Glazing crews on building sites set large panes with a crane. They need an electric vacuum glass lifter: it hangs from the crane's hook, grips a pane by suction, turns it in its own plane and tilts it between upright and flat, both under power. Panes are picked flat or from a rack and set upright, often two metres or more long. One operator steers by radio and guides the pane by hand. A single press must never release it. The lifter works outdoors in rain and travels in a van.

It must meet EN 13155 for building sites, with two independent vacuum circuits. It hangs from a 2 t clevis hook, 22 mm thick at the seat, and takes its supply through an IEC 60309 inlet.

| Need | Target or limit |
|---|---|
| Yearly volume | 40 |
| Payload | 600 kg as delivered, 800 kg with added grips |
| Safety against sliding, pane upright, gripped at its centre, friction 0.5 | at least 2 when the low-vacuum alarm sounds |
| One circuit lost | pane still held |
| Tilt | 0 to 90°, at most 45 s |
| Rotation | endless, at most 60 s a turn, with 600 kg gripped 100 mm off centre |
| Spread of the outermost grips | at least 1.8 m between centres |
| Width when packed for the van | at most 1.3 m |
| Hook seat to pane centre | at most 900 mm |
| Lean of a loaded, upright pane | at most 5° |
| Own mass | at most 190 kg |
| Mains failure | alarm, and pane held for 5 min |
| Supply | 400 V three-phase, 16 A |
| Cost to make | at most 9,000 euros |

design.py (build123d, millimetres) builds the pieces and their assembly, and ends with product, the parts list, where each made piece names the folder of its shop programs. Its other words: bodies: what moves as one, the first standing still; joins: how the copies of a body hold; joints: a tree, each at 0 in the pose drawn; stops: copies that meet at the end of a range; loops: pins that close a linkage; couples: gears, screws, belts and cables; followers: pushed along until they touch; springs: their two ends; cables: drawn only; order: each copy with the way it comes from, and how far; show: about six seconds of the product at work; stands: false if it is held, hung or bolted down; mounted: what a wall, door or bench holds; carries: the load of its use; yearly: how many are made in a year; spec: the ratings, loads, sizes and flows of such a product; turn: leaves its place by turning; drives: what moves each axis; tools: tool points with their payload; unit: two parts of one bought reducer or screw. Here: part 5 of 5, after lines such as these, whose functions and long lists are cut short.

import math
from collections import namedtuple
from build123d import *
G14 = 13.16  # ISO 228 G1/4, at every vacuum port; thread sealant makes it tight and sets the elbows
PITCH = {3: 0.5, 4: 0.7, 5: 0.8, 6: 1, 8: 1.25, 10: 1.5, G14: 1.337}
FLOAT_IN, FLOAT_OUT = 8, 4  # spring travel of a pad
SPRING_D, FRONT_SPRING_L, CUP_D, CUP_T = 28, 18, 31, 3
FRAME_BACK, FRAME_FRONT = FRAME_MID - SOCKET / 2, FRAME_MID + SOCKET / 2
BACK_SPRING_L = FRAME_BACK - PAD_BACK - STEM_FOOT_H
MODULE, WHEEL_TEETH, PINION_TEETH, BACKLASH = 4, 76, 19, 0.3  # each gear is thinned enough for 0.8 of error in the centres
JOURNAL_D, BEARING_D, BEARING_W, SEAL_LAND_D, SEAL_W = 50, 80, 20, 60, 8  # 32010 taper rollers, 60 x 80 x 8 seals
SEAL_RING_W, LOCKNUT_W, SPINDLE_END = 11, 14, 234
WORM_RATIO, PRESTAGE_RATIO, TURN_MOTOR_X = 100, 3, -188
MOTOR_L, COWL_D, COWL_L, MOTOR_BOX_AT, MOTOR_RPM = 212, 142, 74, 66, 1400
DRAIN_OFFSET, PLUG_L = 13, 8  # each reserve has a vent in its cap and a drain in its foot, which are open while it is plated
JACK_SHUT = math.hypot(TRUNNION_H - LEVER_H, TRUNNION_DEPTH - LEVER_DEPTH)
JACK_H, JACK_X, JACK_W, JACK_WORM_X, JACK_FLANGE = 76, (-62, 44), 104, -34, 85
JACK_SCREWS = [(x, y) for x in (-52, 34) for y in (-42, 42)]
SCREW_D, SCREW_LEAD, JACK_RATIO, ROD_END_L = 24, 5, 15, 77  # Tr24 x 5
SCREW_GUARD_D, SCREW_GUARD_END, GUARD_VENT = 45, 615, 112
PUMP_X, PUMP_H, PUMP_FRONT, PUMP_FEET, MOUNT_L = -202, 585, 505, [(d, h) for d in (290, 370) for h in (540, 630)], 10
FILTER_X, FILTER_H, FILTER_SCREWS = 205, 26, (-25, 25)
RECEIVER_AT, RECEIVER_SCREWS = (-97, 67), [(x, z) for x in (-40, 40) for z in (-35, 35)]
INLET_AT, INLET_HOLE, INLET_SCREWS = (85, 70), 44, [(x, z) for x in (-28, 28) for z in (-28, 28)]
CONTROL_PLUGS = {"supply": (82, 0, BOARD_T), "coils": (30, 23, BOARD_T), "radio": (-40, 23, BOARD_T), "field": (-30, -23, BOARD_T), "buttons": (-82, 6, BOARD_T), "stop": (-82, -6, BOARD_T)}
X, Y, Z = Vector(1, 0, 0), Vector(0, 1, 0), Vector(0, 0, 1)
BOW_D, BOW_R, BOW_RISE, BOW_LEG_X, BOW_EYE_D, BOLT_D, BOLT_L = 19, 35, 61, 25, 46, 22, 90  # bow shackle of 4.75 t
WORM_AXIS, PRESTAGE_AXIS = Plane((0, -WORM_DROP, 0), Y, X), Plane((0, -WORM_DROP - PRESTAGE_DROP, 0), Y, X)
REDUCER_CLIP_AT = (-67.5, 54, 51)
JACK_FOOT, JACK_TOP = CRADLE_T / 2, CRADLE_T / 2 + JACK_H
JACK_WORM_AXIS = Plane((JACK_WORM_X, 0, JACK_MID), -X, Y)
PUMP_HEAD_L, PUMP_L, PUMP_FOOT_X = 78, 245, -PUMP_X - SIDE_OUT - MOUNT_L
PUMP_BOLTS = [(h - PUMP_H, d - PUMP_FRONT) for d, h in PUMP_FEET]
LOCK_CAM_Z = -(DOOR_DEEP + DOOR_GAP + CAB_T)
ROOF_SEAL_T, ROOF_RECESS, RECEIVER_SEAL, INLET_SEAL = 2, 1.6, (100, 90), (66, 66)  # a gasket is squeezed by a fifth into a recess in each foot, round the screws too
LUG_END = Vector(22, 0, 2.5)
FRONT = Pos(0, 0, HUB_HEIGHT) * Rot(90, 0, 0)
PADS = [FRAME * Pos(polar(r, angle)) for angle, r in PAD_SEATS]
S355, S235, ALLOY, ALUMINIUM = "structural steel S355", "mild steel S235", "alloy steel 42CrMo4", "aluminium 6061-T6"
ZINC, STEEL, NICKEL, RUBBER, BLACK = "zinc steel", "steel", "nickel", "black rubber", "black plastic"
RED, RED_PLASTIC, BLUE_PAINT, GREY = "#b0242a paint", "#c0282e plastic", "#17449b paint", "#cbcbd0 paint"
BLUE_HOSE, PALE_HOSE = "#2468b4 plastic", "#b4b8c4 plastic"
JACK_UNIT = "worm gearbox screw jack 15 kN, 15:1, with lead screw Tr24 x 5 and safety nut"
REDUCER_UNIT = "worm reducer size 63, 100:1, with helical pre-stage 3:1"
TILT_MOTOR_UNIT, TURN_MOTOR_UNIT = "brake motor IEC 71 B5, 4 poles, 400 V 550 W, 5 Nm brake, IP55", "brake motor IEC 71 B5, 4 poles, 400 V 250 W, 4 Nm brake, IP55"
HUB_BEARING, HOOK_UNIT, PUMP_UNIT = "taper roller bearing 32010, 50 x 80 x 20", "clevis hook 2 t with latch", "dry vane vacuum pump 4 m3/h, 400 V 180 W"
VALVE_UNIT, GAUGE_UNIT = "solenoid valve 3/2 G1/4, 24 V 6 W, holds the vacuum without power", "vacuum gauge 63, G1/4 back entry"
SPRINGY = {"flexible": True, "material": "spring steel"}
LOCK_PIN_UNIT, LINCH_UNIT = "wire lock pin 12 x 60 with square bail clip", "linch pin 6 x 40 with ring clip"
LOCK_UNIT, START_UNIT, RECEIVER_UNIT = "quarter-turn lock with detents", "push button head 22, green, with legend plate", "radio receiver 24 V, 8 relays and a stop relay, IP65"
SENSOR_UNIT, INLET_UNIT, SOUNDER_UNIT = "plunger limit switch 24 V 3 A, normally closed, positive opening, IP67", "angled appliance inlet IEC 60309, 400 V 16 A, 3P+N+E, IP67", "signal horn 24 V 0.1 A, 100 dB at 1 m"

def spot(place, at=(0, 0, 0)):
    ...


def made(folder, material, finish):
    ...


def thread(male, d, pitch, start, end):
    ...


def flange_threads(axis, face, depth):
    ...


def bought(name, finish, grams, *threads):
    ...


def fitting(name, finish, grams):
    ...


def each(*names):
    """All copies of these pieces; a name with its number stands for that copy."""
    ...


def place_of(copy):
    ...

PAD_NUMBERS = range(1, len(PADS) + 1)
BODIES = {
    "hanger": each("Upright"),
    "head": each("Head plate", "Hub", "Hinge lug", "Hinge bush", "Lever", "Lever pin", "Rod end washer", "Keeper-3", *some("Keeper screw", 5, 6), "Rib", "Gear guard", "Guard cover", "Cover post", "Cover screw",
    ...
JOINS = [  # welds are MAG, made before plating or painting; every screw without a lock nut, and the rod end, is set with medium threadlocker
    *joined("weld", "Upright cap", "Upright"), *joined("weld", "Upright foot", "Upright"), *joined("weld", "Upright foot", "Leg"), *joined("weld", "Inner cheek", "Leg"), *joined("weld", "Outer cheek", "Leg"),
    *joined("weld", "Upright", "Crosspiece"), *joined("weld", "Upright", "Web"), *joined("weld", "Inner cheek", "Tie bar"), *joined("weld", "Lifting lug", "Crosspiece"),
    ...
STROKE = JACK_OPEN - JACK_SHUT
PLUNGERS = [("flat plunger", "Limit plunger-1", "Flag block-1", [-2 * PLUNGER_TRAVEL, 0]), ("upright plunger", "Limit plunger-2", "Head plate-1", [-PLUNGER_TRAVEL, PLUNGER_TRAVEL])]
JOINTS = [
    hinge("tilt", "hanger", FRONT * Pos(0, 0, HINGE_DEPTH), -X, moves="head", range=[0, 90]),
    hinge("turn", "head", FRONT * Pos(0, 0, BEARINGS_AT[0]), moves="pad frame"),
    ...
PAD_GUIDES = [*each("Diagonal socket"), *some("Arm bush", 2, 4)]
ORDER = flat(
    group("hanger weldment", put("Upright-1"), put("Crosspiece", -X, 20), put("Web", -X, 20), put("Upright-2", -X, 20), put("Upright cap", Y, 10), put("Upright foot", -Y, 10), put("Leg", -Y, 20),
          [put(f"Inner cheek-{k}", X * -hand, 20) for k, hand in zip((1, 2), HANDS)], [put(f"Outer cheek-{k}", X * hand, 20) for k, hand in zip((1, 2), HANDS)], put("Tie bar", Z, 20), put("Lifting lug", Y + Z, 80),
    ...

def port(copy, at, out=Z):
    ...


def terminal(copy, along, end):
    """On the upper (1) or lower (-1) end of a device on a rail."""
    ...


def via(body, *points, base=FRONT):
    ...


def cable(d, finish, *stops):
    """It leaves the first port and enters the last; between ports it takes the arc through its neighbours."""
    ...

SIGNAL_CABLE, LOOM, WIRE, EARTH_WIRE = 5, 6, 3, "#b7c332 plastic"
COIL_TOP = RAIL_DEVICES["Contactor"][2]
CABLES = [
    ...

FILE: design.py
    cable(WIRE, BLUE_HOSE, terminal("Phase monitor-1", 0, -1), *via("hanger", (195, 512, 284), (226, 512, 272), (246, 480, 278), (238, 410, 340), (200, 366, 368)), terminal("Terminal strip-1", 58, 1)),  # phase monitor
    cable(LOOM, BLUE_HOSE, port("Receiver case-1", Z * 9, -Z), *via("hanger", (225, 628, 460), (252, 600, 490), (252, 480, 492), (240, 410, 440), (210, 400, 400)),
          port("Control board-1", CONTROL_PLUGS["radio"])),
    cable(WIRE, BLUE_HOSE, port("Contact block-1", Z * 44), *via("hanger", (218, 382, 430), (205, 387, 405)), port("Control board-1", CONTROL_PLUGS["buttons"])),
    cable(WIRE, BLUE_HOSE, port("Contact block-2", Z * 44), *via("door", (262, 420, 450), (258, 396, 484), (260, 350, 496)), *via("hanger", (280, 312, 466), (264, 312, 420), (232, 352, 406), (200, 376, 420)),
          port("Control board-1", CONTROL_PLUGS["stop"])),  # stop button, with a loop for the door's swing
    cable(WIRE, EARTH_WIRE, port("Mains inlet-1", (0, 10, 82), -Z), port("Mains inlet-1", (0, 10, -8), -Z), *via("hanger", (227, 617, 261), (250, 600, 245), (256, 500, 245), (250, 400, 290), (215, 372, 340), (189, 356, 355)),
          terminal("Earth terminals-1", 0, 1)),  # earth
    cable(WIRE, EARTH_WIRE, terminal("Earth terminals-1", 6, -1), *via("hanger", (205, 268, 345), (250, 240, 350)), port("Earth lug-1", LUG_END, X)),
    cable(WIRE, EARTH_WIRE, terminal("Earth terminals-1", -6, -1), *via("hanger", (192, 273, 364), (215, 266, 385), (254, 282, 412), (280, 272, 450)),
          *via("door", (262, 246, 476), (254, 264, 502), (284, 288, 494), (312, 287, 466)), port("Earth lug-2", LUG_END, X)),  # the door's earth, with a loop for its swing
    cable(WIRE, EARTH_WIRE, terminal("Earth terminals-1", 0, -1), *via("hanger", (182, 261, 357), (176, 233, 358), (162, 230, 358), (155, 235, 358)), port("Earth lug-3", LUG_END, X)),
    *[cable(WIRE, BLUE_HOSE, port(f"Contactor-{k + 1}", (-10, -8, COIL_TOP)), port(f"Contactor-{k}", (10, -8, COIL_TOP))) for k in range(1, 6)],  # the coils' loom runs on
]


def flow(first, second):
    return {"of": "air", "bar": 0.8, "in": spot(place_of(first), Z * 3), "out": spot(place_of(second), Z * 3), "bore": 5}


# Through each reserve, through union and spindle, and through a manifold; the 0.8 bar are a vacuum
FLOWS = [*[flow(f"Check valve-{k}", f"Valve body-{k}") for k in (1, 2)], flow("Union barb-1", "Distributor barb-1"), flow("Union barb-2", "Distributor barb-3"), flow("Blue feed elbow-1", "Coupling-1")]

product = {
    "name": "Electric vacuum glass lifter, six pads, powered tilt and rotation",
    "yearly": 40,
    "pieces": {
        "Upright": made("upright", S355, ZINC),
        "Upright cap": made("upright_cap", S355, ZINC),
        "Upright foot": made("upright_foot", S355, ZINC),
        "Reserve plug": bought("socket plug DIN 906 R1/4", "brass", 7, thread(True, G14, PITCH[G14], 0, -PLUG_L)),
        "Leg": made("leg", S355, ZINC),
        "Inner cheek": made("inner_cheek", S355, ZINC),
        "Outer cheek": made("outer_cheek", S355, ZINC),
        "Crosspiece": made("crosspiece", S355, ZINC),
        "Web": made("web", S355, ZINC),
        "Tie bar": made("tie_bar", S355, ZINC),
        "Lifting lug": made("lifting_lug", S355, ZINC),
        "Plate boss": made("plate_boss", S355, ZINC),
        "Port boss": made("port_boss", S355, ZINC),
        "Bracket pad": made("bracket_pad", S355, ZINC),
        "Shackle bow": bought("bow shackle 4.75 t", "zinc steel", 780),
        "Shackle bolt": bought("shackle bolt 7/8 UNC", RED, 360, thread(True, BOLT_D, 2.82, -66, -BOLT_L)),
        "Shackle nut": bought("shackle lock nut 7/8 UNC", RED, 70, thread(False, BOLT_D, 2.82, 0, 17)),
        "Crane hook": bought(HOOK_UNIT, RED, 900),
        "Hook latch": bought(HOOK_UNIT, ZINC, 5) | SPRINGY,
        "Hinge pin": made("hinge_pin", ALLOY, ZINC),
        "Keeper": made("keeper", S355, ZINC),
        "Keeper screw": {"bought": "ISO4017 M6x12"},
        "Limit switch": bought(SENSOR_UNIT, BLACK, 55),
        "Limit plunger": bought(SENSOR_UNIT, "brass", 6),
        "Limit switch screw": {"bought": "ISO4762 M4x25"},
        "Bracket plate": made("bracket_plate", S355, ZINC),
        "Bracket lug": made("bracket_lug", S355, ZINC),
        "Bracket washer": {"bought": "ISO7089 M8"},
        "Bracket bolt": {"bought": "ISO4762 M8x16"},
        "Trunnion bush": made("trunnion_bush", "phosphor bronze", "bronze"),
        "Trunnion": made("trunnion", ALLOY, STEEL),
        "Cradle": made("cradle", S355, ZINC),
        "Jack screw bolt": {"bought": "ISO4762 M8x40"},
        "Jack case": bought(JACK_UNIT, "#e4dccb paint", 3400, *[thread(False, 8, 1.25, (*p, JACK_FOOT), (*p, JACK_FOOT + 18)) for p in JACK_SCREWS], *flange_threads(JACK_WORM_AXIS, -JACK_FLANGE, 12),
                            thread(True, SCREW_GUARD_D - 3, 1.5, JACK_TOP, JACK_TOP + 14)),
        "Jack wheel": bought(JACK_UNIT, "bronze", 530),
        "Safety nut": bought(JACK_UNIT, "bronze", 75),
        "Jack thrust bearing": bought(JACK_UNIT, STEEL, 80),
        "Jack worm": bought(JACK_UNIT, STEEL, 230),
        "Jack worm bearing": bought(JACK_UNIT, STEEL, 30),
        "Jack screw": bought(JACK_UNIT, STEEL, 1600, thread(True, 20, 1.5, ROD_END_L - JACK_SHUT - 26, ROD_END_L - JACK_SHUT)),
        "Screw guard": bought(JACK_UNIT, "chrome", 850, thread(False, SCREW_GUARD_D - 3, 1.5, JACK_TOP, JACK_TOP + 16)),
        "Guard plug": bought(JACK_UNIT, "#d5d9ea plastic", 4),
        "Rod end": bought("rod end M20 x 1.5, bore 20", ZINC, 400, thread(False, 20, 1.5, ROD_END_L, ROD_END_L - 33)),
        "Tilt motor frame": bought(TILT_MOTOR_UNIT, BLUE_PAINT, 1900),
        "Tilt stator": bought(TILT_MOTOR_UNIT, "copper", 3500),
        "Tilt rotor": bought(TILT_MOTOR_UNIT, STEEL, 1700),
        "Tilt motor cowl": bought(TILT_MOTOR_UNIT, BLUE_PAINT, 300),
        "Tilt terminal box": bought(TILT_MOTOR_UNIT, BLUE_PAINT, 200),
        "Tilt motor bearing": bought(TILT_MOTOR_UNIT, STEEL, 45),
        "Tilt motor bolt": {"bought": "ISO4017 M8x20"},
        "Turn motor frame": bought(TURN_MOTOR_UNIT, "aluminium", 1700),
        "Turn stator": bought(TURN_MOTOR_UNIT, "copper", 2400),
        "Turn rotor": bought(TURN_MOTOR_UNIT, STEEL, 1200),
        "Turn motor cowl": bought(TURN_MOTOR_UNIT, "#b9b69c paint", 300),
        "Turn terminal box": bought(TURN_MOTOR_UNIT, BLACK, 200),
        "Turn motor bearing": bought(TURN_MOTOR_UNIT, STEEL, 45),
        "Turn motor bolt": {"bought": "ISO4017 M8x20"},
        "Tilt motor gland": bought(TILT_MOTOR_UNIT, "#d9d9d9 plastic", 9),
        "Tilt brake": bought(TILT_MOTOR_UNIT, "blackened steel", 800),
        "Turn brake": bought(TURN_MOTOR_UNIT, "blackened steel", 800),
        "Head plate": made("head_plate", S355, ZINC),
        "Hub": made("hub", S355, ZINC),
        "Hinge lug": made("hinge_lug", S355, ZINC),
        "Lever": made("lever", S355, ZINC),
        "Rib": made("rib", S355, ZINC),
        "Gear guard": made("gear_guard", S235, ZINC),
        "Hinge bush": made("hinge_bush", "phosphor bronze", "bronze"),
        "Lever pin": made("lever_pin", ALLOY, ZINC),
        "Rod end washer": {"bought": "ISO7089 M20"},
        "Flag block": made("flag_block", S355, ZINC),
        "Guard cover": made("guard_cover", S235, ZINC),
        "Cover post": made("cover_post", S235, ZINC),
        "Cover screw": {"bought": "ISO10642 M4x40"},
        "Large hose clip": bought("rubber-lined P-clip 15", RUBBER, 9),
        "Cable clip": bought("rubber-lined P-clip 9", RUBBER, 6),
        "Bundle clip": bought("rubber-lined P-clip 25", RUBBER, 14),
        "Large clip screw": {"bought": "ISO7380 M4x8"},
        "Cable tie": bought("cable tie 4.8", "white plastic", 1) | {"material": "PA6"},
        "Hub clip": bought("circlip DIN 472 80 x 2.5", "blackened steel", 25) | SPRINGY,
        "Cup ring": made("cup_ring", "steel C45", STEEL),
        "Bearing cup": bought(HUB_BEARING, STEEL, 120),
        "Hub seal": bought("shaft seal 60 x 80 x 8 NBR", RUBBER, 25) | {"material": "rubber NBR"},
        "Union housing": made("union_housing", ALUMINIUM, "aluminium"),
        "Union barb": fitting("hose barb G1/4 with clamp", NICKEL, 35),
        "Torque pin": bought("spring pin ISO 8752 6 x 24", "blackened steel", 3),
        "Torque tab": made("torque_tab", S235, ZINC),
        "Tab screw": {"bought": "ISO4762 M5x8"},
        "Pilot ring": made("pilot_ring", "steel C45", STEEL),
        "Reducer case": bought(REDUCER_UNIT, "aluminium", 3500, thread(False, 4, 0.7, REDUCER_CLIP_AT, Vector(REDUCER_CLIP_AT) - Z * 9)),
        "Reducer bolt": {"bought": "ISO4017 M10x20"},
        "Reducer screw": {"bought": "ISO4762 M10x20"},
        "Pre-stage case": bought(REDUCER_UNIT, "aluminium", 1500, *flange_threads(PRESTAGE_AXIS, TURN_MOTOR_X, 14)),
        "Reducer wheel": bought(REDUCER_UNIT, STEEL, 2000),
        "Reducer bearing": bought(REDUCER_UNIT, STEEL, 240),
        "Reducer seal": bought(REDUCER_UNIT, "#16263a plastic", 25),
        "Reducer worm": bought(REDUCER_UNIT, STEEL, 1000),
        "Worm bearing": bought(REDUCER_UNIT, STEEL, 105),
        "Pre-stage pinion": bought(REDUCER_UNIT, STEEL, 40),
        "Pinion shaft": made("pinion_shaft", ALLOY, STEEL),
        "Pinion bearing": bought("ball bearing 6208-2RS, 40 x 80 x 18", STEEL, 370),
        "Pinion sleeve": made("pinion_sleeve", "steel C45", STEEL),
        "Key": bought("parallel key DIN 6885 A 8 x 7 x 80", STEEL, 34),
        "End washer": made("end_washer", S355, ZINC),
        "End screw": {"bought": "ISO10642 M5x16"},
        "Front plate": made("front_plate", S355, ZINC),
        "Back plate": made("back_plate", S355, ZINC),
        "Diagonal socket": made("diagonal_socket", S355, ZINC),
        "Side socket": made("side_socket", S355, ZINC),
        "Spindle": made("spindle", ALLOY, STEEL),
        "Spindle screw": {"bought": "ISO4762 M10x22"},
        "Wheel": made("wheel", ALLOY, STEEL),
        "Wheel screw": {"bought": "ISO4762 M8x20"},
        "Wheel dowel": bought("spring pin ISO 8752 8 x 24", "blackened steel", 6),
        "Bearing cone": bought(HUB_BEARING, STEEL, 240),
        "Seal ring": made("seal_ring", "steel C45", STEEL),
        "Locknut": bought("self-locking bearing nut GUK 10, M50 x 1.5", ZINC, 160, thread(False, JOURNAL_D, 1.5, 0, LOCKNUT_W)),
        "Union core": made("union_core", "phosphor bronze", "bronze"),
        "Core screw": {"bought": "ISO4762 M5x60"},
        "Union O-ring": {"bought": "ORING 49x3.5"},
        "Union cap": made("union_cap", "stainless steel 303", "stainless steel"),
        "Cap screw": {"bought": "ISO10642 M6x12"},
        "Air pipe": made("air_pipe", ALUMINIUM, "aluminium"),
        "Pipe O-ring": {"bought": "ORING 7x1.5"},
        "Distributor": made("distributor", ALUMINIUM, "aluminium"),
        "Distributor screw": {"bought": "ISO4762 M5x60"},
        "Distributor barb": fitting("hose barb G1/4 with clamp", NICKEL, 35),
        "Blue manifold": made("manifold", ALUMINIUM, "#17449b anodised aluminium"),
        "Plain manifold": made("manifold", ALUMINIUM, "aluminium"),
        "Manifold screw": {"bought": "ISO4762 M4x40"},
        "Blue feed elbow": fitting("double elbow G1/4 with barb and clamp, blue", BLUE_PAINT, 60),
        "Plain feed elbow": fitting("double elbow G1/4 with barb and clamp", NICKEL, 60),
        "Coupling": fitting("self-sealing quick coupling G1/4 with barb", NICKEL, 55),
        "Spare coupling": fitting("self-sealing quick coupling socket G1/4, shut without its plug", NICKEL, 35),
        "Blue elbow coupling": fitting("elbow quick coupling G1/4 with barb, blue", BLUE_PAINT, 75),
        "Brass elbow coupling": fitting("elbow quick coupling G1/4 with barb", "brass", 75),
        "Hose clip": bought("rubber-lined P-clip 12", RUBBER, 7),
        "Clip screw": {"bought": "ISO7380 M4x6"},
        "Arm": made("arm", S355, ZINC),
        "Arm bush": made("arm_bush", S355, ZINC),
        "Arm pin": bought(LOCK_PIN_UNIT, ZINC, 70),
        "Arm pin bail": bought(LOCK_PIN_UNIT, ZINC, 14) | SPRINGY,
        "Strap": bought("hook and loop strap 25", "black fabric", 6) | {"material": "fabric"},
        "Pad plate": made("pad_plate", ALUMINIUM, "aluminium"),
        "Pad seal": made("pad_seal", "rubber EPDM", RUBBER),
        "Pad disc": made("pad_disc", "rubber EPDM", RUBBER),
        "Pad screw": {"bought": "ISO10642 M10x25"},
        "Pad elbow": fitting("elbow barb G1/4 with screen and clamp", NICKEL, 50),
        "Pad stem": made("pad_stem", "steel C45", ZINC),
        "Back spring": made("back_spring", "stainless steel 304", "stainless steel"),
        "Front spring": made("front_spring", "stainless steel 304", "stainless steel"),
        "Spring cup": made("spring_cup", "free-cutting steel 11SMnPb30", ZINC),
        "Linch pin": bought(LINCH_UNIT, ZINC, 12),
        "Linch ring": bought(LINCH_UNIT, ZINC, 4) | SPRINGY,
        "Right plate": made("right_plate", S235, ZINC),
        "Left plate": made("left_plate", S235, ZINC),
        "Plate bolt": {"bought": "ISO4017 M8x16"},
        "Handle": made("handle", S235, "black paint"),
        "Handle plug": made("handle_plug", "free-cutting steel 11SMnPb30", ZINC),
        "Handle rod": {"bought": "ROD M8x314"},
        "Handle nut": bought("cap nut DIN 1587 M8", "blackened steel", 11, thread(False, 8, 1.25, 0, 10.9)),
        "Pump head": bought(PUMP_UNIT, "#8b8d92 paint", 1600),
        "Pump motor": bought(PUMP_UNIT, "black paint", 2900, *[thread(False, 6, 1, (PUMP_FOOT_X, *p), (PUMP_FOOT_X - 10, *p)) for p in PUMP_BOLTS]),
        "Pump rotor": bought(PUMP_UNIT, STEEL, 1300),
        "Pump regulator": bought(PUMP_UNIT, "aluminium", 30),
        "Pump silencer": bought(PUMP_UNIT, "white plastic", 10),
        "Pump inlet": bought(PUMP_UNIT, "brass", 28),
        "Rubber mount": bought("rubber mount 20 x 10 with M6 studs", RUBBER, 14, thread(True, 6, 1, 0, -8), thread(True, 6, 1, MOUNT_L, MOUNT_L + 18)),
        "Mount nut": {"bought": "ISO7040 M6"},
        "Junction": bought("hose junction block, one in and two out", NICKEL, 80),
        "Junction screw": {"bought": "ISO4762 M4x25"},
        "Sounder": bought(SOUNDER_UNIT, BLACK, 120),
        "Sounder horn": bought(SOUNDER_UNIT, NICKEL, 30),
        "Sounder screw": {"bought": "ISO4762 M4x8"},
        "Check valve": fitting("angle non-return valve G1/4", NICKEL, 65),
        "Valve body": fitting(VALVE_UNIT, NICKEL, 200),
        "Valve coil": bought(VALVE_UNIT, BLACK, 150),
        "Filter": bought("in-line vacuum filter with gauge tap", "#a9a7a2 plastic", 90, *[thread(False, 4, 0.7, (x, 0, 0), (x, 0, -7.5)) for x in FILTER_SCREWS]),
        "Filter screw": {"bought": "ISO4762 M4x8"},
        "Gauge block": made("gauge_block", ALUMINIUM, "aluminium"),
        "Gauge block screw": {"bought": "ISO4762 M5x16"},
        "Tube fitting": bought("push-in fitting M5 for 6 mm tube", NICKEL, 6, thread(True, 5, 0.8, 0, -4)),
        "Gauge case": fitting(GAUGE_UNIT, "stainless steel", 130),
        "Gauge dial": bought(GAUGE_UNIT, "white paint", 8),
        "Gauge needle": bought(GAUGE_UNIT, "black paint", 1),
        "Gauge glass": bought(GAUGE_UNIT, "clear", 6),
        "Vacuum switch": fitting("double vacuum switch G1/4, 24 V: pump on at -0.7 and off at -0.8 bar, alarm at -0.65 bar", BLACK, 80),
        "Shelf": made("shelf", S235, ZINC),
        "Shelf screw": {"bought": "ISO4762 M4x8"},
        "Grommet": bought("grommet 25", RUBBER, 3) | {"material": "rubber"},
        "Monitor case": made("monitor_case", "ASA", "#b4b2b3 plastic"),
        "Monitor back": made("monitor_back", "aluminium 5052-H32", "aluminium"),
        "Monitor window": made("monitor_window", "acrylic", "#1c1c22 plastic"),
        "Alarm lens": bought("lamp lens 11, red", RED_PLASTIC, 1) | {"material": "acrylic"},
        "Monitor board": made("monitor_board", "FR4", "green plastic"),
        "Monitor board screw": {"bought": "TAPPING 2.9x9.5"},
        "Monitor screw": {"bought": "TAPPING 2.9x13"},
        "Cabinet": made("cabinet", "steel DC01", GREY),
        "Sill": made("sill", "steel DC01", GREY),
        "Cabinet screw": {"bought": "ISO4762 M6x16"},
        "Cabinet nut": {"bought": "ISO7040 M6"},
        "Panel standoff": {"bought": "STANDOFF M4x10"},
        "Gasket": made("gasket", "foam", "black foam"),
        "Hinge pin leaf": bought("weld-on butt hinge 52, leaf with two knuckles", GREY, 15) | {"material": S235},
        "Hinge eye leaf": bought("weld-on butt hinge 52, leaf with one knuckle", GREY, 25) | {"material": S235},
        "Door hinge pin": bought("spring pin ISO 8752 4 x 50", "stainless steel", 3),
        "Door": made("door", "steel DC01", GREY),
        "Lock barrel": bought(LOCK_UNIT, "chrome", 40, thread(True, 22, 1.5, 0, -22)),
        "Lock nut": bought("lock barrel nut M22 x 1.5", ZINC, 10, thread(False, 22, 1.5, 0, 5)),
        "Lock spindle": bought(LOCK_UNIT, "chrome", 30, thread(False, 5, 0.8, LOCK_CAM_Z - 2.8, LOCK_CAM_Z + 6)),
        "Lock tongue": bought("cam tongue 32 for a quarter-turn lock", ZINC, 13),
        "Tongue screw": {"bought": "ISO7380 M5x8"},
        "Loom clip": bought("self-adhesive stand-off cable clip 6", "white plastic", 2) | {"material": "PA6"},
        "Stop button": bought("emergency stop head 40, latching", RED_PLASTIC, 40, thread(True, 22, 1.5, 0, -12)),
        "Isolator handle": bought("isolator handle, lockable", RED_PLASTIC, 35, thread(True, 22, 1.5, 0, -12)),
        "Isolator body": bought("isolator switch, 3 poles, 400 V 16 A, with an auxiliary contact for 24 V", BLACK, 130, thread(False, 22, 1.5, 0, 12)),
        "Start bezel": bought(START_UNIT, BLACK, 15, thread(True, 22, 1.5, 0, -12)),
        "Start cap": bought(START_UNIT, "#12a79a plastic", 4),
        "Contact block": bought("switch contact block, 2 contacts, 24 V 4 A", BLACK, 45, thread(False, 22, 1.5, 0, 12)),
        "Receiver case": bought(RECEIVER_UNIT, BLACK, 380, *[thread(False, 4, 0.7, (*p, ROOF_RECESS), (*p, 8)) for p in RECEIVER_SCREWS]),
        "Receiver lid": bought(RECEIVER_UNIT, "#e9a62b plastic", 80),
        "Receiver gasket": bought(RECEIVER_UNIT, RUBBER, 15) | {"material": "rubber"},
        "Mains inlet": bought(INLET_UNIT, RED_PLASTIC, 260, *[thread(False, 4, 0.7, (*p, ROOF_RECESS), (*p, 8)) for p in INLET_SCREWS]),
        "Inlet gasket": bought(INLET_UNIT, RUBBER, 5) | {"material": "rubber"},
        "Roof screw": {"bought": "ISO4762 M4x8"},
        "Large gland": {"bought": "GLAND M16", "finish": BLACK},
        "Large gland nut": bought("gland nut M16 x 1.5", BLACK, 2, thread(False, 16, 1.5, 0, 4.5)),
        "Small gland": {"bought": "GLAND M12", "finish": BLACK},
        "Small gland nut": bought("gland nut M12 x 1.5", BLACK, 1, thread(False, 12, 1.5, 0, 4.5)),
        "Earth stud": {"bought": "STUD M5x12"},
        "Earth lug": bought("ring terminal M5 for the earth wire", "#b7c332 plastic", 2) | {"material": "copper"},
        "Earth nut": {"bought": "ISO7040 M5"},
        "Bond screw": {"bought": "ISO4762 M5x16"},
        "Bond nut": {"bought": "ISO7040 M5"},
        "Panel": made("panel", "galvanised steel DX51D", ZINC),
        "Panel screw": {"bought": "ISO4762 M4x8"},
        "DIN rail": bought("DIN rail TS 35 x 7.5, 284 long", ZINC, 100),
        "Rail nut": {"bought": "CLINCH M4"},
        "Rail screw": {"bought": "ISO7380 M4x6"},
        "Fuse holder": bought("fuse holder, 3 poles, with 10 A aM fuses", "white plastic", 190) | {"material": "PA6"},
        "Phase monitor": bought("phase sequence relay 400 V", "#9a9ca0 plastic", 110) | {"material": "PA6"},
        "Motor protector": bought("motor protection switch 400 V, sized and set for its motor", "#9a9ca0 plastic", 260) | {"material": "PA6"},
        "Power supply": bought("power supply 400 V to 24 V 2.5 A", "aluminium", 400) | {"material": "PA6"},
        "Contactor": bought("contactor 400 V 9 A, 24 V coil, with interlock contact", "#4a4c52 plastic", 190) | {"material": "PA6"},
        "Terminal strip": bought("two-tier terminal strip, 2 x 24 ways, 2.5 mm2", "#b8b39f plastic", 160) | {"material": "PA6"},
        "Earth terminals": bought("earth terminals, 4 ways", "#b7c332 plastic", 80) | {"material": "PA6"},
        "Alarm battery": bought("buffer module 24 V 0.8 Ah, lead gel, with charger, 5 A fuse, an on/off input and a battery sense output", "#4a4c52 plastic", 900) | {"material": "PA6"},
        "Board standoff": {"bought": "STANDOFF M3x8"},
        "Control board": made("control_board", "FR4", "green plastic"),
        "Control board screw": {"bought": "ISO4762 M3x6"},
    },
    "bodies": BODIES,

    "joins": JOINS,
    "joints": JOINTS,
    "loops": [{"between": ["jack screw", "head"], "at": spot(place_of("Rod end-1")), "axis": [1, 0, 0]}],
    "couples": [
        {"follows": "pinion", "drive": "turn", "ratio": -WHEEL_TEETH / PINION_TEETH, "between": ["Pinion shaft-1", "Wheel-1"]},
        {"follows": "reducer worm", "drive": "pinion", "ratio": WORM_RATIO, "between": ["Reducer worm-1", "Reducer wheel-1"], "unit": True},
        {"follows": "turn rotor", "drive": "reducer worm", "ratio": -PRESTAGE_RATIO, "between": ["Pre-stage pinion-1", "Reducer worm-1"], "unit": True},
        {"follows": "jack wheel", "drive": "jack screw", "ratio": 360 / SCREW_LEAD, "between": ["Jack wheel-1", "Jack screw-1"], "unit": True},
        {"follows": "tilt rotor", "drive": "jack wheel", "ratio": JACK_RATIO, "between": ["Jack worm-1", "Jack wheel-1"], "unit": True},
    ],
    "followers": [{"joint": name, "between": [copy, target], "toward": 1} for name, copy, target, _ in PLUNGERS],  # each switch has its spring inside
    "stops": [stop for k, guide in zip(PAD_NUMBERS, PAD_GUIDES) for stop in ({"joint": f"pad {k}", "at": -FLOAT_OUT, "between": [f"Spring cup-{k}", guide]}, {"joint": f"pad {k}", "at": FLOAT_IN, "between": [f"Pad stem-{k}", guide]})],
    "springs": [spring for k, pad in zip(PAD_NUMBERS, PADS) for spring in (
        {"copy": f"Back spring-{k}", "from": [f"pad {k}", spot(pad, (0, 0, FRAME_BACK - BACK_SPRING_L))], "to": ["pad frame", spot(pad, (0, 0, FRAME_BACK))]},
        {"copy": f"Front spring-{k}", "from": ["pad frame", spot(pad, (0, 0, FRAME_FRONT))], "to": [f"pad {k}", spot(pad, (0, 0, FRAME_FRONT + FRONT_SPRING_L))]})],
    "drives": [
        {"joint": "tilt", "by": ["Tilt stator-1", "Tilt rotor-1"], "rated": 2100, "peak": 3000, "speed": round(90 * MOTOR_RPM / 60 / JACK_RATIO * SCREW_LEAD / STROKE, 1), "brake": True},
        # 200 N m at the reducer's output, times 4
        {"joint": "turn", "by": ["Turn stator-1", "Turn rotor-1"], "rated": 800, "peak": 1400, "speed": MOTOR_RPM * 6 / (PRESTAGE_RATIO * WORM_RATIO * WHEEL_TEETH / PINION_TEETH), "brake": True},
    ],
    "tools": [{"on": "Back plate-1", "at": spot(FRONT, (0, 0, -10)), "payload_kg": 800}],  # on eight pads, four of them on arms pinned in the diagonal sockets and fed from the eight outlets; the six pads fitted carry 400, and the further two come with the lifter
    # Rails: 400 V three-phase, 16 A, from the inlet through the isolator and 10 A fuses to the phase monitor, the power supply, the pump's protector and the main contactor 6.
    #   24 V, 2.5 A, from the power supply, buffered by the alarm battery, to the control board's J1 (1.4 A at most), where each branch has its own fuse:
    #   F1 logic and the pump's contactor, F2 stop chain and drives, F3 valves, F4 receiver, F5 monitor and sounder. 5 V, 0.5 A, from a regulator on each board.
    #   The isolator's auxiliary contact closes the alarm battery's on/off input: switched off, nothing drains the battery; switched on, it feeds the alarm if the mains fail. The valves hold the vacuum without power.
    # Turn motor, 0.85 A (3.5 A starting): main contactor, protector 1, reversing contactors 1 and 2, terminal strip, 4 x 1.5 mm2 cable over the hinge.
    # Tilt motor, 1.6 A (7 A starting): main contactor, protector 2, reversing contactors 3 and 4, terminal strip, 4 x 1.5 mm2 cable.
    # Both brakes are three-phase: each has a lead to its motor's terminals, and grips as soon as that motor is off. Pump, 0.7 A: protector 3, contactor 5, terminal strip, 4 x 1.5 mm2 cable.
    # Stop chain, by contacts alone: stop button (J6), the receiver's stop relay (J3), then start (J5 or radio), beside which the main contactor holds itself (J2). It feeds the rail RUN.
    #   A stop drops both drives and shuts both valves until start is pressed again; the pump and the alarm run on. The hand transmitter, with its own stop button, stays with the operator.
    # Contactor coils, 0.1 A each, plug J2: 1 and 2 from RUN by Q1 and Q2; 3 and 4 from RUN through the limit switches at 0 and 90 degrees (one signal cable each, terminal strip, J4) by Q3 and Q4; 5 by Q5.
    # Valves, 0.25 A each, J4, terminal strip, one signal cable each: relay K1 feeds them, and Q7 and Q8 switch them. Only RUN through the receiver's two release contacts in series can pull K1 in.
    # There are no encoders, and no fans but the motors' own: the operator stops each move by eye.
    # Monitor: the vacuum switches on J2 and J3 and the sounder on J4, one signal cable each; six cores from J1 to the terminal strip carry 24 V, ground, its call for the pump,
    #   the phase monitor's contact (which the control board reads too), the valves' feed and the battery's own voltage. With that cable broken, the pump runs.
    # Earth: from the inlet to the earth terminals, and from there to cabinet, door, hanger and, in their cables, the three motors.
    "cables": CABLES,
    "order": ORDER,
    "show": [{"move": {f"pad {k}": 5 for k in PAD_NUMBERS}, "seconds": 0.5}, {"move": {"turn": 180}, "seconds": 2}, {"move": {"tilt": 90}, "seconds": 1.8}, {"move": {"turn": 360}, "seconds": 1.4},
             {"move": {"tilt": 0, **{f"pad {k}": 0 for k in PAD_NUMBERS}}, "seconds": 1.3}],
    "carries": [{"on": each("Pad plate"), "newtons": 5900}],
    "stands": False,
    "mounted": ["Crane hook-1"],
    "spec": {"grams": 170000,
             "volts": 400, "watts": 1100, "flows": FLOWS},
}
